**Background**

Home gardeners and small landscaping crews trim hedges and shrubs by hand where a powered trimmer is too loud, heavy or coarse. They need two-handed hedge shears: two blades crossing at a pivot, with one grip for each hand. A session means hundreds of strokes, often with the blades laid flat on top of the hedge.

**Goals**

- Cut soft shoots and green stems up to 10 mm thick, without the stems sliding forward out of the blades.
- With 75 N on each grip, put at least 350 N on a stem 55 mm from the pivot.
- Cutting edge at least 180 mm long. The blades open to at least 60 degrees.
- With the blades flat on a hedge, keep at least 25 mm between the plane of the cut and the underside of the grips.
- End each stroke without a hard jar, with the grips at least 60 mm apart.
- Let the user set the pressure between the blades by hand, in gloves. The setting must hold in use.
- Let the user take the blades apart for sharpening without tools.

**Constraints**

- 50,000 a year.
- Closed length at most 700 mm; mass at most 1.2 kg.
- Must survive 200 N on each grip, as when someone forces a stem that is too thick.
- Left shut, neither cutting edge may stand out past the other blade.
- Each grip takes a gloved hand 110 mm broad and stays secure when wet.
- Used outdoors in rain, sap and sun; stored in an unheated shed, hung from a 5 mm hook.

## Design

**Leverage against length**

The stem sets the lever. 350 N at 55 mm is 19.3 Nm. I allow about 2 Nm for friction in a greased, preloaded pivot, so 75 N needs an arm of about 284 mm. I put the middle of the grip 325 mm from the pivot. That gives 75 × 325 / 55 = 443 N, or roughly 400 N after friction.

I could use the whole 700 mm and gain about 70 mm of arm. But at 60 degrees open the hands are already some 440 mm apart, and the longer arm makes that about 535 mm, on every stroke. I stay at 325 mm. The tip is 235 mm ahead of the pivot and the edge runs back 210 mm from it.

The forced case is 200 N × 325 mm = 65 Nm in each lever. That is 1.2 kN on a stem at 55 mm.

**Blade and tang as two pieces**

One blank from tip to handle would save rivets. It would also put the bends of the handle into the plate that has to be hardened straight and ground flat. I split the lever into a 3.5 mm blade and a 4 mm tang lying on its outer face, both of C45.

Two rivets 42 mm apart, one each side of the pivot, make them one lever. 65 Nm / 42 mm is 1.55 kN each, or 70 MPa of shear across a filled 5.3 mm hole, against about 120 MPa at yield. The bolt is then only a pivot. The rivet tails sit in countersinks 0.3 mm below the sliding face.

Each edge has a 24 degree bevel on the outer face. Long shallow waves, about 2 mm deep near the heel, hold stems that a straight edge would push forward. The waves of the two blades are staggered.

**Hands above the hedge**

Flat levers would put the knuckles in the leaves. Both handles therefore rise at 13 degrees. The tangs start on opposite sides of the blades, so they need different bends. The lower one slopes straight up through the cutting plane. The upper one slopes down to that plane and turns up again through 26 degrees. Both handles then lie in one plane and their stops meet squarely. The grips clear the plane of the cut by about 30 mm at their front ends, the lowest point.

More rise would cost me at the pivot. The middle of the grip is 60 mm above the cut, so 200 N tries to tip the blades apart with 12 Nm. The preload resists with 740 N × about 17.5 mm of heel, or 13 Nm. At 15 degrees the tipping moment would be 14 Nm and the heels would lift.

**Keeping the edges together**

The bolt has a 9.88 mm greased shoulder in 10 mm holes. Its square neck keys into the lower tang, so it needs no spanner. Above the upper tang come a hardened washer keyed on two flats, three disc springs in series, and an M8 lock nut moulded into a 39 mm five-lobed knob. The upper tang slides under the washer, so the strokes don't turn the nut. The nut's bare steel face carries the preload, not the plastic.

A single disc spring would be simpler, but it goes flat after 0.5 mm, and a quarter turn of the knob is already 0.31 mm. Three in series are squeezed 1.05 mm at the working setting, so the hand can find a pressure and a little wear costs little of it.

Each blade is also rolled to a slight bow toward its mate, 1 mm at the tip, so that closing springs it straight and presses the edges together.

**From steel to hand**

The tang ends in an 18 × 4 mm shank. At its neck, 200 N × 254 mm over a section modulus of 216 mm³ gives 235 MPa, about half the yield of quenched and tempered C45. The 1 mm corner at the shoulder about doubles the 160 MPa there, still below yield.

I could run this bar right through the grip. Flatwise, though, its modulus is only 48 mm³. An oval aluminium tube, 28 × 20 mm with a 1.5 mm wall, has about 500 mm³ that way. In the cutting direction it sees 55 MPa at the shank's end, a third of the yield of 6063-T6.

Flattening the tube on to the shank doesn't work: the bore is about 67 mm round and the shank 44 mm. A ribbed PA6 insert fills the gap, with 71 mm of shank inside the tube. One M4 screw from below goes through collar, tube and insert into the tapped shank and stops pull-out.

The grip is a hard PP sleeve pushed 110 mm on to the tube, with two soft TPE pads moulded into it. Its butt has a hanging hole 6.5 mm wide.

Between tang and collar sits a TPU bumper with a post reaching to the middle plane. The posts meet with the levers 0.7 degrees short of in line. At 200 N they carry 65 Nm / 64 mm, about 1 kN, on soft material instead of steel.

**Making 50,000 a year**

Dies and moulds pay at this volume. Blades are blanked, rolled, hardened between dies, ground and lacquered; the bevel is ground last so that the edge is bare. Tangs are blanked, bent on a 6 mm radius, hardened and powder coated, with the upper one's pivot hole and washer seat left bare. Rivets and bolt are cold headed. Tubes are extruded, sawn, drilled and anodised. The moulded parts have draft, and crush ribs take up the tolerance of the tube. Nut, disc springs and handle screws are bought.

For each lever: rivet the blade to the tang with a mandrel in the pivot holes; push on bumper, collar, insert and tube; drive the screw; push on the warm grip. Then the bolt goes up through the lower lever, the upper lever goes over it, and washer, springs and knob follow. A white disc closes the knob.

**Check against the brief**

- Green stems to 10 mm, held by the waves: to be tested.
- 350 N at the stem: met by calculation, about 400 N with grease. A dry pivot with three times the friction would miss it, so the instructions must call for fresh grease at each sharpening.
- Edge: met, 210 mm.
- Opening: met, 122.5 degrees. There the upper blade's back hits the lower tang, steel on steel.
- Room under the grips: met, about 30 mm.
- Grips apart: met, about 80 mm at first contact and an estimated 72 mm with the bumpers squeezed at 200 N. The softness of the stop is to be tested.
- Setting by hand, and parting without tools: to be tested. The preload needs about 1 Nm at the knob, and the nut's nylon ring adds drag. That ring is what holds the setting, and it wears at each parting: its drag must be measured new and after repeated partings.
- Length: met, 626 mm.
- Mass: met. The nominal figure is 950 g; adding up the pieces gives nearer 1.03 kg.
- 200 N on each grip: met for the tang, tube and rivet stresses above. The heels stay flat by only 1 Nm: a tenth less preload, from wear or a slack knob, lets them lift at this load. This stays open: stiffer disc springs or a broader heel must be drawn before release. The hold of the crush ribs is to be tested.
- Covered edges: met with the hands off. The tips overlap by a little over 4 mm, each edge about 1.4 mm inside the other blade's back. Squeezed at 200 N, the blades run on and show an estimated 6 mm of edge at the tip.
- Gloved hand: met by a 150 mm grip, with a finger pad about 125 mm long and a palm pad about 110 mm. The palm pad thins below 1.5 mm at its two ends. Wet hold is to be tested.
- Weather: the metal is coated, plated or anodised, except for the bare bevels, the blackened washer, the oiled disc springs and the pivot, which has no seal and relies on grease. UV-stabilised, frost-tough grades of the plastics aren't specified yet and must be. To be tested.
- 5 mm hook: met.

The pressure that the bow puts on the edges is also unproved until blades are made.

design.py (build123d, millimetres) builds the pieces and their assembly, and ends with product, the parts list, where each made piece names the folder of its shop programs. Its other words: bodies: what moves as one, the first standing still; joins: how the copies of a body hold; joints: a tree, each at 0 in the pose drawn; holds_by: the pair that keeps a setting, or hand, or load; lifted: off the floor for this move; stops: copies that meet at the end of a range; springs: their two ends; order: each copy with the way it comes from, and how far; show: about six seconds of the product at work; set: formed after fitting; comes_out: pulls right out; yearly: how many are made in a year; spec: the ratings, loads, sizes and flows of such a product.

FILE: design.py
"""Hedge shears, 630 mm: wavy blades on cranked tangs, a tension knob, oval handles with overmoulded grips."""
from functools import cache
from math import copysign, cos, pi, radians, sin, tan

from build123d import *


SHUT, OPEN, WIDEST = 0.7, 32, 122.5
HEADING, TILT = -50, 5.9
DRAFT, BORE_DRAFT, INSIDE_R, TIGHT = 1, 0.55, 0.5, 0.1  # of the mouldings

# Blades. A lever has its pivot at the origin, its tip toward +x and its handle on the -y side.
# Outlines are rows of x, y and corner radius. The waves of the two edges are staggered.
BLADE_T, BLADE_TIP, EDGE_L, BEVEL, LAND = 3.5, 235, 210, 24, 0.1
EDGE_Y, EDGE_END = -10.5, (BLADE_TIP, -3.5, 2)
UPPER_EDGE = [(29, EDGE_Y, 30), (47, -13, 70), (72, -9.5, 80), (101, -13.5, 100),
              (135, -9.5, 150), (185, -9, 400), EDGE_END]
LOWER_EDGE = [(43, EDGE_Y, 100), (77, -15, 120), (107, -11.5, 120), (132, -13, 150),
              (165, -10, 300), (205, -7, 400), EDGE_END]
BLADE_BACK = [(BLADE_TIP, 2, 3), (210, 11, 120), (165, 17.5, 400), (115, 20, 800)]
BLADE_HEEL = [(-29, 20, 14), (-29, -19, 10), (-13, -19, 15), (2, -14, 20), (14, -14, 10), (22, EDGE_Y, 8)]
# A free blade arcs toward its mate, 1 mm at the tip; closing springs it straight, so the edges press
BOW, BOW_X, BOW_L = 0.6, 135, 190  # degrees, middle and length of the arc

# Tangs, hardened; the outline is the flat one. Both slope to the cutting plane, where the upper one turns up again.
TANG_T, CRANK, SPLAY = 4, 13, 9.5
BEND_X, BEND_R, BEND_K = -31, 6, 0.43
KNEE_X = BEND_X - (BLADE_T + TANG_T / 2) / sin(radians(CRANK))
LOWER_BENDS = [(BEND_X, -CRANK)]
UPPER_BENDS = [*LOWER_BENDS, (KNEE_X, 2 * CRANK)]
SHOULDER_X, SHANK_Y = -60, -27.5
TANG_PLATE = [(SHOULDER_X, -40.5, 2), (-32, -29.5, 80), (2, -20, 45), (37.5, 5, 7), (37.5, 16.5, 7),
              (-27, 16.5, 12), (-34, 1, 12)]
SHANK_W, SHANK_L, SHANK_R, NECK_L, NECK_R = 18, 100, 4, 14, 1
SHANK = Pos(SHOULDER_X, SHANK_Y) * Rot(0, 0, SPLAY)
LEVER_T = BLADE_T + TANG_T

# Two rivets fix each blade to its tang, so that the bolt is only the pivot.
NOSE_RIVET, RIVET_HEAD_D, RIVET_HEAD_H, RIVET_HEAD_R, RIVET_SINK = (23.5, 6.5), 9, 2.5, 2, 9
HEEL_RIVET, RIVET_D, RIVET_HOLE, RIVET_BELOW = (-18.5, 4.5), 5, 5.3, 0.3
RIVETS = [NOSE_RIVET, HEEL_RIVET]

# Pivot: a greased shoulder in reamed holes, its neck keyed in the lower tang, its flats in the thrust washer.
BOLT_D, BOLT_PITCH, BOLT_L, THREAD_L, BOLT_POINT = 8, 1.25, 30.5, 12.5, 0.8  # M8
BOLT_HEAD_D, BOLT_HEAD_H, BOLT_RIM, BOLT_NECK, BOLT_NECK_D = 20, 5, 1, 3.5, 13
PIVOT_HOLE, PIVOT_PLAY, KEY_HOLE, KEY_R = 10, 0.12, 10.1, 1
WASHER_D, WASHER_T, FLATS, FLATS_PLAY, FLATS_BELOW = 20, 2, 8.2, 0.2, 0.5
# Three disc springs in series give 740 N when squeezed by 1.05 mm in all, and are flat 0.45 mm further on
SPRINGS, SPRING_D, SPRING_BORE, SPRING_T, SPRING_FREE, SPRING_FITTED = 3, 18, 8.2, 0.8, 1.3, 0.95
NUT_AF, NUT_HEX_H, NUT_H, NUT_CHAMFER, NUT_RING_D, NUT_RING_R = 13, 6, 8, 30, 12.2, 0.9  # DIN 985 M8
JOURNAL_D, FLATS_Z = PIVOT_HOLE - PIVOT_PLAY, 2 * LEVER_T - FLATS_BELOW

# Knob
LOBES, KNOB_D, KNOB_ROOT_D, LOBE_R, FLUTE_R, KNOB_TURN = 5, 39, 27, 3, 9.5, -20
KNOB_H, KNOB_CROWN, KNOB_EDGE, DISC_D = 12.5, 2.5, 1, 19
HUB_D, HUB_Z, KNOB_WALL, NUT_WAY_D, DISC_T, DISC_PLAY = 19, 0.5, 2, 11, 0.5, 0.4

# Handles: x runs along the tube, from the collar's front face.
BUMPER_L, BUMPER_W, BUMPER_H, BUMPER_REACH, POST_W, POST_BLEND = 25, 22.5, 14, 41.5, 8, 14
BUMPER_CORNER, BUMPER_EDGE, BUMPER_RIM = 2.5, 2, 0.7
SLOT_MOUTH, SLOT_FLARE = 5, 6.5
COLLAR_W, COLLAR_H, COLLAR_L, COLLAR_NOSE, COLLAR_SLOPE, COLLAR_EDGE = 31.5, 24, 18.5, 17, 30, 1
COLLAR_WALL, COLLAR_PLAY = 2.5, 0.5
TUBE_W, TUBE_H, GRIP_X = 28, 20, -168.5
TUBE_WALL, SEAT_L = 1.5, 110
INSERT_RIM, INSERT_FLOOR, LEAD_IN, COAT_ROOM = 1.5, 3, 0.8, 0.15
BRIDGES = [(0, -2.5, 1), (-5, -13, -1), (-21, -24.5, 1), (-36, -39.5, -1), (-48, -51.5, 1), (-60, -63.5, -1),
           (-66, -69.5, 1)]  # front, back, and above or below the shank; the screw clamps the wide one
RIB_R, RIB_TIP_R, RIB_LEAD = 1.5, 1, 2.5  # crush ribs of insert and grip
INSERT_RIBS = [side + turn for side in (0, 180) for turn in range(-36, 37, 18)]  # by their angle on the oval
INSERT_TIGHT, RIB_ROOM = 0.3, 0.3  # ribs over and rails under the tube's bore; the shank's coat adds 0.12
SCREW_D, SCREW_PITCH, SCREW_L, SCREW_HEAD_D, SCREW_HEAD_H, SCREW_KEY = 4, 0.7, 16, 7.6, 2.2, 2.5  # ISO 7380
SCREW_X, SCREW_HOLE, HEAD_HOLE = -11.5, 4.8, 8.4
SHANK_IN = SHANK_L - BUMPER_L - COLLAR_WALL
TUBE_X = -COLLAR_WALL - INSERT_RIM
TUBE_L = TUBE_X - GRIP_X + SEAT_L

# Grips: x runs from the mouth. Rows are x, outer y, inner y, half height and fullness (2 is an ellipse).
GRIP_L, GRIP_EDGE, MOUTH_SLANT, BUTT_SLANT = 150, 1.5, 14, 7
GRIP_ROWS = [(0, -19, 19.5, 14, 2.2), (-6, -18, 19, 14, 2.2), (-14, -18, 18, 14, 2.2),
             (-28, -18, 18, 14, 2.3), (-40, -17.5, 19, 14, 2.4), (-47, -17.5, 20.5, 14, 2.4),
             (-53, -17.5, 22, 14, 2.4), (-60, -17.5, 21, 14, 2.4), (-74, -17.5, 18.5, 13.5, 2.5),
             (-92, -17.5, 17.5, 13.5, 2.5), (-110, -17.5, 18, 13, 2.5), (-128, -18, 20, 12.5, 2.4),
             (-139, -18.5, 21.5, 12, 2.4), (-146, -17.5, 21, 10, 2.5), (-GRIP_L, -14, 17.5, 3.5, 2.5)]
FINGER_PAD = [(-126.5, 26), (-127.5, 13), (-122.5, 1), (-110, -6.5), (-97, -4.5), (-72, -1),
              (-42, -4.5), (-26, -7), (-9, 1), (-4, 10), (-2, 26)]
PALM_PAD = [(-131, -24), (-125, -18.5), (-108, -13), (-70, -7), (-30, -12), (-13, -17), (-6, -24)]
FRAME = 0.4  # the hard core stands so far proud round the pads
GROOVES, GROOVE_AT, GROOVE_PITCH, GROOVE_L, GROOVE_W, GROOVE_DEPTH = 2, (-136.5, -1.5), 5.5, 21, 1.8, 0.6
HANG_AT, HANG_L, HANG_W, HANG_R = (-137.5, 15.5), 12, 6.5, 1.5
SKIN, CORE_INNER_Y = 1.5, 16.5  # the finger pad thickens over the swell
GRIP_RIBS, RIB_START, DRAIN_D = range(0, 360, 36), 6, 3
GRIP_TIGHT, SEAT_TIGHT = 0.4, 0.3  # the ribs, and the bottom of the drafted bore, are so much under the tube
BUTT_ROWS = [(-SEAT_L, 27, 18.5), (-142, 26, 17.5), (-146, 25.5, 12)]  # cored out: x, width and height
BESIDE_HOLE = [(-126, 15), (-131, 10.5), (-GRIP_L, 10), (-GRIP_L, 15)]  # the wall round the hanging hole


def outline(rows):
    with BuildSketch() as sketch:
        with BuildLine():
            FilletPolyline([row[:2] for row in rows], radius=[row[2] for row in rows], close=True)
        make_face()
    return sketch.sketch


def on_shank(back, across, *radius):
    """A place on the flat tang, measured along its shank."""
    point = (SHANK * Pos(-back, across)).position
    return point.X, point.Y, *radius


def edge_line(edge):
    """The cutting edge, run on past the tip."""
    points = [Vector(BLADE_TIP - EDGE_L, EDGE_Y), *(Vector(row[:2]) for row in edge)]
    points[-1] += (points[-1] - points[-2]).normalized() * BLADE_T
    with BuildLine() as line:
        FilletPolyline(points, radius=[row[2] for row in edge[:-1]])
    return line.wire()


def blade(edge):
    blank, line = outline(edge + BLADE_BACK + BLADE_HEEL), edge_line(edge)
    slope, clear = Vector(0, 1 / tan(radians(BEVEL)), 1), Vector(0, 2 * EDGE_Y)
    with BuildPart() as part:
        extrude(blank, BLADE_T, dir=(0, 0, 1))  # drawn straight, as it lies when the shears are shut
        with BuildSketch(Plane.XY.offset(LAND)):
            with BuildLine():
                add(line)
                Polyline(line @ 0, line @ 0 + clear, line @ 1 + clear, line @ 1)
            make_face()
        extrude(amount=BLADE_T * slope.length, dir=slope, mode=Mode.SUBTRACT)
        Hole(PIVOT_HOLE / 2)
        with Locations(RIVETS), Locations(Rot(180, 0, 0)):
            CounterSinkHole(RIVET_HOLE / 2, RIVET_SINK / 2, counter_sink_angle=90)
    return part.part


def make_upper_blade():
    return blade(UPPER_EDGE)


def make_lower_blade():
    return blade(LOWER_EDGE)


def tang_blank():
    half = SHANK_W / 2
    return outline([*TANG_PLATE, on_shank(NECK_L, half, SHANK_R), on_shank(SHANK_L, half, SHANK_R),
                    on_shank(SHANK_L, -half, SHANK_R), on_shank(half * tan(radians(SPLAY)), -half, NECK_R)])


def bend_allowance(angle):
    return radians(abs(angle)) * (BEND_R + BEND_K * TANG_T)


def swing(x, angle, share=1):
    """Where the bend at x takes the metal that lies that share of the way through it."""
    length = bend_allowance(angle)
    centre = Pos(x + length / 2, 0, TANG_T + BEND_R if angle > 0 else -BEND_R)
    return centre * Rot(0, angle * share, 0) * centre.inverse() * Pos(length * share, 0)


def fold(flat, x, angle):
    cuts = {share: Plane.YZ.offset(x + bend_allowance(angle) * (0.5 - share)) for share in (0, 0.5, 1)}
    sections = [swing(x, angle, share) * section(flat, plane) for share, plane in cuts.items()]
    front, rear = split(flat, cuts[0]), split(flat, cuts[1], Keep.BOTTOM)
    with BuildPart() as part:
        add(front)
        loft(sections)
        add(swing(x, angle) * rear)
    return part.part


def tang(bends, pivot_hole):
    blank = tang_blank()
    with BuildPart() as flat:
        with BuildSketch():
            add(blank)
            add(pivot_hole, mode=Mode.SUBTRACT)
            with Locations(RIVETS):
                Circle(RIVET_HOLE / 2, mode=Mode.SUBTRACT)
            with Locations(on_shank(BUMPER_L - SCREW_X, 0)):
                Circle(SCREW_D / 2, mode=Mode.SUBTRACT)
        extrude(amount=TANG_T)
    part = flat.part
    for x, angle in reversed(bends):
        part = fold(part, x, angle)
    return part


def make_upper_tang():
    return tang(UPPER_BENDS, Circle(PIVOT_HOLE / 2))


def make_lower_tang():
    return tang(LOWER_BENDS, RectangleRounded(KEY_HOLE, KEY_HOLE, KEY_R))


def plain_rivet(length):
    with BuildPart() as part:
        Cylinder(RIVET_HEAD_D / 2, RIVET_HEAD_H, align=None)
        fillet(part.edges().sort_by(Axis.Z)[-1], RIVET_HEAD_R)
        with BuildSketch():
            Circle(RIVET_D / 2)
        extrude(amount=-length)
    return part.part


def make_rivet():
    """As set: the shank swells to fill its holes, and the tail lies in the countersink, below the sliding face."""
    length, tail_r = LEVER_T - RIVET_BELOW, RIVET_SINK / 2 - RIVET_BELOW
    plain = plain_rivet(length)
    with BuildPart() as part:
        add(plain)
        with Locations((0, 0, -length)):
            Cylinder(RIVET_HOLE / 2, length, align=None)
            Cone(tail_r, RIVET_HOLE / 2, tail_r - RIVET_HOLE / 2, align=None)
    return part.part


def make_pivot_bolt():
    """A mushroom head, a square neck for the lower tang, the shoulder, two flats for the washer, and the thread."""
    with BuildPart() as part:
        with BuildSketch(Plane.XZ):
            with BuildLine():
                rim = Polyline((0, -BOLT_HEAD_H), (0, 0), (BOLT_HEAD_D / 2, 0), (BOLT_HEAD_D / 2, -BOLT_RIM))
                TangentArc(rim @ 0, rim @ 1, tangent=(1, 0))
            make_face()
        revolve(axis=Axis.Z)
        with BuildSketch():
            Rectangle(JOURNAL_D, JOURNAL_D)
            Circle(BOLT_NECK_D / 2, mode=Mode.INTERSECT)
        extrude(amount=BOLT_NECK)
        Cylinder(JOURNAL_D / 2, FLATS_Z, align=None)
        with BuildSketch(Plane.XY.offset(FLATS_Z)):
            Circle(JOURNAL_D / 2)
            Rectangle(FLATS, BOLT_HEAD_D, mode=Mode.INTERSECT)
        extrude(amount=WASHER_T)
        Cylinder(BOLT_D / 2, BOLT_L, align=None)
        chamfer(part.edges().sort_by(Axis.Z)[-1], BOLT_POINT)
    return part.part


def make_flat_washer():
    """The thrust washer: keyed on the bolt, so the upper tang slides under it, and springs and knob stand still."""
    with BuildPart() as part:
        Cylinder(WASHER_D / 2, WASHER_T, align=None)
        with BuildSketch():
            Circle(KEY_HOLE / 2)
            Rectangle(FLATS + FLATS_PLAY, WASHER_D, mode=Mode.INTERSECT)
        extrude(amount=WASHER_T, mode=Mode.SUBTRACT)
    return part.part


def make_disc_spring():
    """At its free height; the nut squeezes the stack against the washer."""
    with BuildPart() as part:
        with BuildSketch(Plane.XZ):
            Polygon((SPRING_D / 2, 0), (SPRING_D / 2, SPRING_T), (SPRING_BORE / 2, SPRING_FREE),
                    (SPRING_BORE / 2, SPRING_FREE - SPRING_T), align=None)
        revolve(axis=Axis.Z)
    return part.part


def make_lock_nut():
    with BuildPart() as part:
        with BuildSketch():
            RegularPolygon(NUT_AF / 2, 6, major_radius=False)
        extrude(amount=NUT_HEX_H)
        with BuildSketch(Plane.XZ):
            reach = (NUT_RING_D + NUT_HEX_H / tan(radians(NUT_CHAMFER))) / 2
            Polygon((0, 0), (NUT_RING_D / 2, 0), (reach, NUT_HEX_H / 2), (NUT_RING_D / 2, NUT_HEX_H),
                    (0, NUT_HEX_H), align=None)
        revolve(axis=Axis.Z, mode=Mode.INTERSECT)
        Cylinder(NUT_RING_D / 2, NUT_H, align=None)
        fillet(part.edges().sort_by(Axis.Z)[-1], NUT_RING_R)
        Hole(BOLT_D / 2)
    return part.part


def star(inset, height):
    with BuildPart() as part:
        with BuildSketch() as sketch:
            Circle(KNOB_D / 2 - inset)
            with PolarLocations(KNOB_ROOT_D / 2 + FLUTE_R, LOBES):
                Circle(FLUTE_R + inset, mode=Mode.SUBTRACT)
            fillet(sketch.vertices(), LOBE_R - inset)
        extrude(amount=height)
        draft(part.faces().filter_by(GeomType.CYLINDER), Plane.XY, DRAFT)
        fillet(part.edges().group_by(Axis.Z)[-1], INSIDE_R)
    return part.part


def make_knob():
    """Moulded round the nut's hexagon and over its chamfers. The nut's face stays bare, so no plastic is clamped."""
    outside, inside = star(0, KNOB_H + KNOB_EDGE), star(KNOB_WALL, KNOB_H - KNOB_CROWN)
    reach, nut = KNOB_D / 2 + KNOB_EDGE, make_lock_nut()
    with BuildPart() as part:
        add(outside)
        with BuildSketch(Plane.XZ):
            with BuildLine():
                crown = TangentArc((DISC_D / 2, KNOB_H), (reach, KNOB_H - KNOB_CROWN), tangent=(1, 0))
                Polyline(crown @ 0, (0, KNOB_H), (0, 0), (reach, 0), crown @ 1)
            make_face()
        revolve(axis=Axis.Z, mode=Mode.INTERSECT)
        fillet(part.faces().sort_by(Axis.Z)[-2].outer_wire().edges(), KNOB_EDGE)
        add(inside, mode=Mode.SUBTRACT)  # cored from below
        with BuildSketch(Plane.XY.offset(HUB_Z)):
            Circle(HUB_D / 2)
        extrude(amount=KNOB_H - KNOB_CROWN, taper=-DRAFT)
        with Locations((0, 0, KNOB_H)):
            Hole((DISC_D + DISC_PLAY) / 2, DISC_T)
        with BuildSketch():
            Circle(NUT_WAY_D / 2)
        extrude(amount=KNOB_H, taper=-DRAFT, mode=Mode.SUBTRACT)
        add(Pos(0, 0, HUB_Z) * nut, mode=Mode.SUBTRACT)
    return part.part


def make_knob_disc():
    with BuildPart() as part:
        Cylinder(DISC_D / 2, DISC_T, align=None)
    return part.part


def bumper_slot():
    """It fits the shank at the back, and opens forward round the tang's neck."""
    with BuildPart() as part:
        for x, flare in ((-BUMPER_L, 0), (-NECK_L - NECK_R, 0), (SLOT_MOUTH, SLOT_FLARE)):
            gap = (BUMPER_L + x) * tan(radians(BORE_DRAFT))
            with BuildSketch(Plane.YZ.offset(x)), Locations((flare / 2, 0)):
                Rectangle(SHANK_W + flare + 2 * gap, TANG_T + 2 * gap)
        loft(ruled=True)
    return part.part


def make_bumper():
    """The post's end lies on the tool's middle plane when the blades are shut."""
    half, slot = BUMPER_W / 2, bumper_slot()
    post_end = [(x, -x * tan(radians(SHUT / 2)), 0) for x in (SHOULDER_X, SHOULDER_X - POST_W)]
    post_root = POST_W / cos(radians(SPLAY)) - half * tan(radians(SPLAY))
    shape = outline([*post_end, on_shank(post_root, half, POST_BLEND), on_shank(BUMPER_L, half, 0),
                     on_shank(BUMPER_L, -half, 0), (SHOULDER_X, -BUMPER_REACH, BUMPER_CORNER)])
    with BuildPart() as part:
        extrude(SHANK.inverse() * shape, BUMPER_H / 2)
        draft(part.faces().sort_by(Axis.Z)[1:-1], Plane.XY, DRAFT)
        rim = part.edges().group_by(Axis.Z)[-1]
        fillet(rim - [rim.sort_by(Axis.X)[0], rim.sort_by(Axis.Y)[-1]], BUMPER_EDGE)
        rim = part.edges().group_by(Axis.Z)[-1]
        fillet([rim.sort_by(Axis.X)[0], rim.sort_by(Axis.Y)[-1]], BUMPER_RIM)
        mirror(about=Plane.XY)
        add(slot, mode=Mode.SUBTRACT)
    return part.part


def oval_taper(wide, high, x0, x1, angle=BORE_DRAFT):
    """An oval of that size at x0, which opens toward x1."""
    with BuildPart() as part:
        for x in (x0, x1):
            grow = abs(x - x0) * tan(radians(angle))
            with BuildSketch(Plane.YZ.offset(x)):
                Ellipse(wide / 2 + grow, high / 2 + grow)
        loft()
    return part.part


def collar_bore():
    bore = oval_taper(TUBE_W - TIGHT, TUBE_H - TIGHT, -COLLAR_WALL, -COLLAR_L)
    return fillet(bore.edges().sort_by(Axis.X)[-1], INSIDE_R)


def make_collar():
    body, bore = oval_taper(COLLAR_W, COLLAR_H, 0, -COLLAR_L), collar_bore()
    with BuildPart() as part:
        add(body)
        with BuildSketch(Plane.XZ), Locations((-COLLAR_L / 2, 0)):  # the nose slopes down to the bumper
            Trapezoid(COLLAR_NOSE + 2 * COLLAR_L / tan(radians(COLLAR_SLOPE)), COLLAR_L, COLLAR_SLOPE, rotation=-90)
        extrude(amount=COLLAR_W, both=True, mode=Mode.INTERSECT)
        side = part.faces().sort_by(SortBy.AREA)[-1]
        fillet([edge for edge in side.edges() if edge.center().X > -COLLAR_L / 2.5], COLLAR_EDGE)
        add(bore, mode=Mode.SUBTRACT)
        Box(COLLAR_L, SHANK_W + COLLAR_PLAY, TANG_T + COLLAR_PLAY, mode=Mode.SUBTRACT)
        with BuildSketch(), Locations((SCREW_X, 0)):  # the screw's head lies flush in the underside
            Circle(HEAD_HOLE / 2)
        extrude(amount=-COLLAR_H, mode=Mode.SUBTRACT)
    return part.part


def crush_ribs(wide, high, turns, x0, x1):
    """Round ribs with their centres on an oval; their ends taper beyond x1, to lead the tube in."""
    ends = [(x1, wide / 2 * cos(radians(turn)), high / 2 * sin(radians(turn))) for turn in turns]
    with BuildPart() as part, Locations(ends), Locations(Rot(0, copysign(90, x1 - x0), 0)):
        Cylinder(RIB_R, abs(x1 - x0), align=(Align.CENTER, Align.CENTER, Align.MAX))
        Cone(RIB_R, RIB_TIP_R, RIB_LEAD, align=None)
    return part.part


def make_tube_insert():
    """Two ribbed rails along the shank's edges, tied by bridges. Its floor stops on the shank's end."""
    wide, high, sunk = TUBE_W - 2 * TUBE_WALL, TUBE_H - 2 * TUBE_WALL, 2 * RIB_R - INSERT_TIGHT
    seat, lean = (TANG_T + COAT_ROOM) / 2, high / 2 * tan(radians(DRAFT))
    ribs = crush_ribs(wide - sunk, high - sunk, INSERT_RIBS, 0, LEAD_IN - SHANK_IN)
    with BuildPart() as channel:
        with BuildSketch():
            RectangleRounded(2 * SHANK_IN, SHANK_W - TIGHT / 2, INSIDE_R)
        extrude(amount=TUBE_H, both=True, taper=-BORE_DRAFT)
        with BuildSketch(Plane.XZ):
            for front, back, side in BRIDGES:
                Polygon((back, side * seat), (front - 2 * LEAD_IN, side * seat), (front, side * (seat + LEAD_IN)),
                        (front - lean, side * TUBE_H / 2), (back + lean, side * TUBE_H / 2), align=None)
        extrude(amount=TUBE_W, both=True, mode=Mode.SUBTRACT)
    with BuildPart() as part:
        with BuildSketch(Plane.YZ):
            Ellipse((wide - RIB_ROOM) / 2, high / 2)
        extrude(amount=-SHANK_IN - INSERT_FLOOR)
        chamfer(part.edges().sort_by(Axis.X)[0], LEAD_IN)
        add(ribs)
        with BuildSketch(Plane.YZ):
            Ellipse(TUBE_W / 2 - INSIDE_R, TUBE_H / 2 - INSIDE_R)
        extrude(amount=-INSERT_RIM)
        add(channel.part, mode=Mode.SUBTRACT)
        with BuildSketch(), Locations((SCREW_X + COLLAR_WALL, 0)):
            Circle(SCREW_HOLE / 2)
        extrude(amount=-TUBE_H, taper=-DRAFT, mode=Mode.SUBTRACT)
    return part.part


def make_tube():
    with BuildPart() as part:
        with BuildSketch(Plane.YZ):
            Ellipse(TUBE_W / 2, TUBE_H / 2)
            Ellipse(TUBE_W / 2 - TUBE_WALL, TUBE_H / 2 - TUBE_WALL, mode=Mode.SUBTRACT)
        extrude(amount=-TUBE_L)
        with BuildSketch(), Locations((SCREW_X - TUBE_X, 0)):
            Circle(SCREW_HOLE / 2)
        extrude(amount=-TUBE_H, mode=Mode.SUBTRACT)
    return part.part


def make_handle_screw():
    with BuildPart() as part:
        Cylinder(SCREW_HEAD_D / 2, SCREW_HEAD_H, align=None)
        fillet(part.edges().sort_by(Axis.Z)[-1], SCREW_D / 2)
        with BuildSketch():
            Circle(SCREW_D / 2)
        extrude(amount=-SCREW_L)
        with BuildSketch(Plane.XY.offset(SCREW_HEAD_H)):
            RegularPolygon(SCREW_KEY / 2, 6, major_radius=False)
        extrude(amount=-SCREW_KEY / 2, mode=Mode.SUBTRACT)
    return part.part

def grip_section(x, y0, y1, high, fullness, inset=0):
    """A full oval across the grip, its inner side slanted forward."""
    slant = tan(radians(MOUTH_SLANT + (MOUTH_SLANT - BUTT_SLANT) * x / GRIP_L))
    points = []
    for turn in (k * pi / 8 for k in range(9)):
        across, up = (copysign(round(abs(v), 9) ** (2 / fullness), v) for v in (cos(turn), sin(turn)))
        y = (y0 + y1) / 2 + across * ((y1 - y0) / 2 - inset)
        points.append((x + y * slant, y, up * (high - inset)))
    top = Edge.make_spline(points, tangents=[(0, 0, 1), (0, 0, -1)], scale=False)
    return Face(Wire([top, top.mirror(Plane.XY)]))


@cache
def grip_body(inset):
    with BuildPart() as part:
        loft([grip_section(*row, inset) for row in GRIP_ROWS])
        if inset < 0:
            fillet(part.faces().filter_by(GeomType.PLANE).edges(), GRIP_EDGE)
    return part.part


def pad_field(pad):
    """A pad's outline, carried through the grip, its ends drafted."""
    middle = (pad[0][0] + pad[-1][0]) / 2
    with BuildPart() as part:
        for z in (-TUBE_H, 0, TUBE_H):
            stretch = 1 + abs(z) * tan(radians(DRAFT)) / (pad[-1][0] - middle)
            with BuildSketch(Plane.XY.offset(z)):
                with BuildLine():
                    rim = Spline([(middle + (x - middle) * stretch, y) for x, y in pad])
                    Line(rim @ 0, rim @ 1)
                make_face()
        loft(ruled=True)
    return part.part


def pad_room(pad):
    field = pad_field(pad)
    with BuildPart() as part:
        add(field)
        loft([grip_section(x, y0, min(y1, CORE_INNER_Y + SKIN), high, fullness, SKIN)
              for x, y0, y1, high, fullness in GRIP_ROWS], mode=Mode.SUBTRACT)
    return part.part


def grip_bore():
    """One core pin forms a ribbed seat that ends tight all round, the tube's stop, the butt's hollow and a drain."""
    seat, apart = oval_taper(TUBE_W - SEAT_TIGHT, TUBE_H - SEAT_TIGHT, -SEAT_L, RIB_START), 2 * RIB_R - GRIP_TIGHT
    ribs = crush_ribs(TUBE_W + apart, TUBE_H + apart, GRIP_RIBS, -SEAT_L, -RIB_START)
    with BuildPart() as part:
        add(seat)
        add(ribs, mode=Mode.SUBTRACT)
        for x, wide, high in BUTT_ROWS:
            with BuildSketch(Plane.YZ.offset(x)):
                Ellipse(wide / 2, high / 2)
        loft(ruled=True)
        fillet(part.edges().sort_by(Axis.X)[0], INSIDE_R)
        with BuildSketch():
            Polygon(*BESIDE_HOLE, align=None)
        extrude(amount=TUBE_H, both=True, mode=Mode.SUBTRACT)
        with BuildSketch(Plane.YZ.offset(-GRIP_L - DRAIN_D)):
            Circle(DRAIN_D / 2)
        extrude(amount=3 * DRAIN_D, taper=-DRAFT)
    return part.part


def butt_grooves():
    floor = grip_body(GROOVE_DEPTH - FRAME)
    with BuildPart() as part:
        with BuildSketch(Pos(*GROOVE_AT) * Rot(0, 0, -BUTT_SLANT)), GridLocations(GROOVE_PITCH, 0, GROOVES, 1):
            SlotOverall(GROOVE_L, GROOVE_W, rotation=90)
        extrude(amount=TUBE_H, both=True)
        add(floor, mode=Mode.SUBTRACT)
    return part.part


def make_grip_core():
    body, cuts = grip_body(-FRAME), (pad_room(FINGER_PAD), pad_room(PALM_PAD), butt_grooves(), grip_bore())
    with BuildPart() as part:
        add(body)
        for cut in cuts:
            add(cut, mode=Mode.SUBTRACT)
        with BuildSketch(), Locations(HANG_AT):
            RectangleRounded(HANG_L, HANG_W, HANG_R)
        extrude(amount=TUBE_H, both=True, taper=-DRAFT, mode=Mode.SUBTRACT)
    return part.part


def soft_pad(pad):
    body, room = grip_body(0), pad_room(pad)
    with BuildPart() as part:
        add(body)
        add(room, mode=Mode.INTERSECT)
    return part.part


def make_finger_pad():
    return soft_pad(FINGER_PAD)


def make_palm_pad():
    return soft_pad(PALM_PAD)


def handle_on(lever, bends):
    place = lever * Pos(0, 0, BLADE_T)
    for x, angle in bends:
        place = place * swing(x, angle)
    return place * SHANK * Pos(-BUMPER_L, 0, TANG_T / 2)


PIVOT = Pos(0, 0, LEVER_T + BOLT_HEAD_H) * Rot(0, 0, HEADING) * Rot(0, -TILT, 0)
OVER = Rot(180, 0, 0)
UPPER, LOWER = PIVOT * Rot(0, 0, OPEN / 2), PIVOT * Rot(0, 0, -OPEN / 2) * OVER
HANDLES = [handle_on(UPPER, UPPER_BENDS), handle_on(LOWER, LOWER_BENDS)]
UPRIGHT = [HANDLES[0], HANDLES[1] * OVER]
STACK = [PIVOT * Pos(0, 0, LEVER_T + WASHER_T + k * SPRING_FITTED) for k in range(SPRINGS + 1)]
DISCS = [place * Pos(0, 0, SPRING_FREE) * OVER if k % 2 else place for k, place in enumerate(STACK[:-1])]
BOLT, NUT = LOWER * Pos(0, 0, LEVER_T) * OVER, STACK[-1] * Rot(0, 0, KNOB_TURN)
KNOB = NUT * Pos(0, 0, -HUB_Z)

if __name__ == "__main__":
    rivet, spring, bumper, collar = make_rivet(), make_disc_spring(), make_bumper(), make_collar()
    insert, tube, screw = make_tube_insert(), make_tube(), make_handle_screw()
    core, finger, palm = make_grip_core(), make_finger_pad(), make_palm_pad()
    assembly = Compound(children=[
        UPPER * make_upper_blade(),  # Upper blade-1
        LOWER * make_lower_blade(),  # Lower blade-1
        UPPER * Pos(0, 0, BLADE_T) * make_upper_tang(),  # Upper tang-1
        LOWER * Pos(0, 0, BLADE_T) * make_lower_tang(),  # Lower tang-1
        *[lever * Pos(*at, LEVER_T) * rivet for at in RIVETS for lever in (UPPER, LOWER)],  # Rivet
        BOLT * make_pivot_bolt(),  # Pivot bolt-1
        BOLT * Pos(0, 0, 2 * LEVER_T) * make_flat_washer(),  # Flat washer-1
        *[place * spring for place in DISCS],  # Disc spring
        KNOB * make_knob(),  # Knob-1
        NUT * make_lock_nut(),  # Lock nut-1
        KNOB * Pos(0, 0, KNOB_H - DISC_T) * make_knob_disc(),  # Knob disc-1
        *[handle * Pos(BUMPER_L, 0) * bumper for handle in HANDLES],  # Bumper
        *[handle * collar for handle in UPRIGHT],  # Collar
        *[handle * Pos(-COLLAR_WALL, 0) * insert for handle in UPRIGHT],  # Tube insert
        *[handle * Pos(TUBE_X, 0) * tube for handle in UPRIGHT],  # Tube
        *[handle * Pos(SCREW_X, 0, -TUBE_H / 2) * OVER * screw for handle in UPRIGHT],  # Handle screw
        *[handle * Pos(GRIP_X, 0) * core for handle in HANDLES],  # Grip core
        *[handle * Pos(GRIP_X, 0) * finger for handle in HANDLES],  # Finger pad
        *[handle * Pos(GRIP_X, 0) * palm for handle in HANDLES],  # Palm pad
    ])


def way(place, *direction):
    return list((place * Pos(*direction)).position - place.position)


def lever_plan(side, n, lever):
    """The copies of one lever, their joins and their order of assembly."""
    paired = ("Bumper", "Collar", "Tube insert", "Tube", "Handle screw", "Grip core", "Finger pad", "Palm pad", "Rivet")
    copies = [f"{side} blade-1", f"{side} tang-1", *(f"{piece}-{n}" for piece in paired), f"Rivet-{n + 2}"]
    cutter, plate, bumper, collar, insert, tube, screw, core, finger, palm, *rivets = copies
    behind, below = way(UPRIGHT[n - 1], -1, 0, 0), way(UPRIGHT[n - 1], 0, 0, -1)
    joins = [*([rivet, cutter, "stake"] for rivet in rivets), [insert, plate, "press"], [insert, tube, "press"],
             [collar, tube, "press"], [core, tube, "press"], [finger, core, "overmould"], [palm, core, "overmould"]]
    steps = [{"put": [plate]},
             {"put": [cutter], "from": way(lever, 0, 0, -1), "travel": 20},
             {"put": rivets, "from": way(lever, 0, 0, 1), "travel": 20},  # set with a mandrel in the pivot holes
             *({"put": [copy], "from": behind, "travel": SHANK_L + 20} for copy in (bumper, collar, insert, tube)),
             {"put": [screw], "from": below, "travel": 30},
             {"group": f"grip {n}", "steps": [{"put": [core]}, {"put": [finger, palm], "in_place": "moulded"}]},
             {"put": [f"@grip {n}"], "from": behind, "travel": SEAT_L + 20}]  # pushed on warm; it shrinks tight
    return copies, joins, steps


UPPER_COPIES, UPPER_JOINS, UPPER_STEPS = lever_plan("Upper", 1, UPPER)
LOWER_COPIES, LOWER_JOINS, LOWER_STEPS = lever_plan("Lower", 2, LOWER)
UP, DOWN = way(PIVOT, 0, 0, 1), way(PIVOT, 0, 0, -1)
DISC_COPIES = [f"Disc spring-{k + 1}" for k in range(SPRINGS)]
CLOSE = SHUT - OPEN
TURNS_ON = SPRINGS * (SPRING_FITTED - SPRING_T) / BOLT_PITCH  # until the springs are flat
TURNS_OFF = 9  # the knob unscrews, to part the blades for sharpening
HAND_FORCE, STEM_FORCE, STEM_AT = 200, 350, 55  # an arm's full force; a green stem near the heel
RED, TANG_GREY = "#ee3a30 plastic", "#756b67 paint"

product = {
    "name": "Hedge shears",
    "yearly": 50000,
    "pieces": {
        # The blades' paint is a non-stick lacquer, the tangs' a speckled powder coat
        "Upper blade": {"folder": "upper_blade", "material": "steel C45", "finish": "#2b292a paint"},
        "Lower blade": {"folder": "lower_blade", "material": "steel C45", "finish": "#b2b4bf paint"},
        "Upper tang": {"folder": "upper_tang", "material": "steel C45", "finish": TANG_GREY},
        "Lower tang": {"folder": "lower_tang", "material": "steel C45", "finish": TANG_GREY},
        "Rivet": {"folder": "rivet", "material": "cold-heading steel C10C", "finish": "zinc steel", "set": True},
        "Pivot bolt": {"folder": "pivot_bolt", "material": "bolt steel 23MnB4", "finish": "zinc steel",
                       "threads": [{"male": True, "d": BOLT_D, "pitch": BOLT_PITCH,
                                    "from": [0, 0, BOLT_L - THREAD_L], "to": [0, 0, BOLT_L]}]},
        "Flat washer": {"folder": "flat_washer", "material": "steel C45", "finish": "blackened steel"},
        "Disc spring": {"bought": "disc spring DIN 2093, 18 x 8.2 x 0.8, 780 N at 0.375 mm, phosphated and oiled",
                        "material": "spring steel", "finish": "blackened steel"},
        # The nut's thread is steel through the hexagon, and nylon above it
        "Lock nut": {"bought": "nylon-insert lock nut DIN 985 M8", "material": "cold-heading steel C10C",
                     "finish": "zinc steel", "threads": [{"male": False, "d": BOLT_D, "pitch": BOLT_PITCH,
                                                          "from": [0, 0, 0], "to": [0, 0, NUT_H]}]},
        "Knob": {"folder": "knob", "material": "PA6", "finish": RED},
        "Knob disc": {"folder": "knob_disc", "material": "PVC", "finish": "white plastic"},
        "Bumper": {"folder": "bumper", "material": "TPU", "finish": "black plastic"},  # 55 Shore D
        "Collar": {"folder": "collar", "material": "PP", "finish": RED},
        "Tube insert": {"folder": "tube_insert", "material": "PA6", "finish": "black plastic"},
        "Tube": {"folder": "tube", "material": "aluminium 6063-T6", "finish": "aluminium"},
        "Handle screw": {"bought": "ISO7380 M4x16", "finish": "zinc steel"},  # with a locking patch
        "Grip core": {"folder": "grip_core", "material": "PP", "finish": RED},
        "Finger pad": {"folder": "finger_pad", "material": "TPE", "finish": "black rubber"},  # 70 Shore A, bonds to PP
        "Palm pad": {"folder": "palm_pad", "material": "TPE", "finish": "black rubber"},
    },
    "bodies": {"lower lever": [*LOWER_COPIES, "Pivot bolt-1", "Flat washer-1", *DISC_COPIES],
               "upper lever": UPPER_COPIES,
               "knob": ["Knob-1", "Lock nut-1", "Knob disc-1"]},
    "joins": [*UPPER_JOINS, *LOWER_JOINS, ["Knob-1", "Lock nut-1", "overmould"], ["Knob disc-1", "Knob-1", "glue"]],
    "joints": [
        {"name": "cut", "type": "hinge", "on": "lower lever", "moves": "upper lever", "at": list(PIVOT.position),
         "axis": UP, "range": [CLOSE, WIDEST - OPEN], "holds_by": ["Flat washer-1", "Upper tang-1"], "lifted": True},
        {"name": "tension", "type": "screw", "on": "lower lever", "moves": "knob", "at": list(PIVOT.position),
         "axis": UP, "pitch": BOLT_PITCH, "range": [-TURNS_ON * 360, TURNS_OFF * 360],
         "holds_by": ["Lock nut-1", "Pivot bolt-1"], "comes_out": True},
    ],
    "stops": [{"joint": "cut", "at": CLOSE, "between": ["Bumper-1", "Bumper-2"]},
              {"joint": "cut", "at": WIDEST - OPEN, "between": ["Upper blade-1", "Lower tang-1"]}],
    # The discs are in series: each takes a third of the travel between washer and nut.
    "springs": [{"copy": copy, "from": ["lower lever", list(STACK[0].position)],
                 "to": ["knob", list(NUT.position)]} for copy in DISC_COPIES],
    "order": [
        *LOWER_STEPS,
        {"put": ["Pivot bolt-1"], "from": DOWN, "travel": 40},
        {"group": "upper lever", "steps": UPPER_STEPS},
        {"put": ["@upper lever"], "from": UP, "travel": 40},
        *({"put": [copy], "from": UP, "travel": 25} for copy in ("Flat washer-1", *DISC_COPIES)),
        # The knob comes from its mould with the nut in it.
        {"group": "knob", "steps": [{"put": ["Lock nut-1"]}, {"put": ["Knob-1"], "from": UP, "travel": 20}]},
        {"put": ["@knob"], "from": UP, "travel": 25},
        {"put": ["Knob disc-1"], "from": UP, "travel": 10},
    ],
    "show": [{"move": {"tension": -45}, "seconds": 0.8},
             *({"move": {"cut": angle}, "seconds": 0.9} for angle in (CLOSE, 35, CLOSE, 20, CLOSE, 0))],
    "spec": {"grams": 950,
             "work": [{"drive": "cut", "by": "arm", "out": "cut", "travel": 60, "newtons": STEM_FORCE * STEM_AT}],
             "loads": [{"joint": "cut", "newtons": HAND_FORCE}]},
}
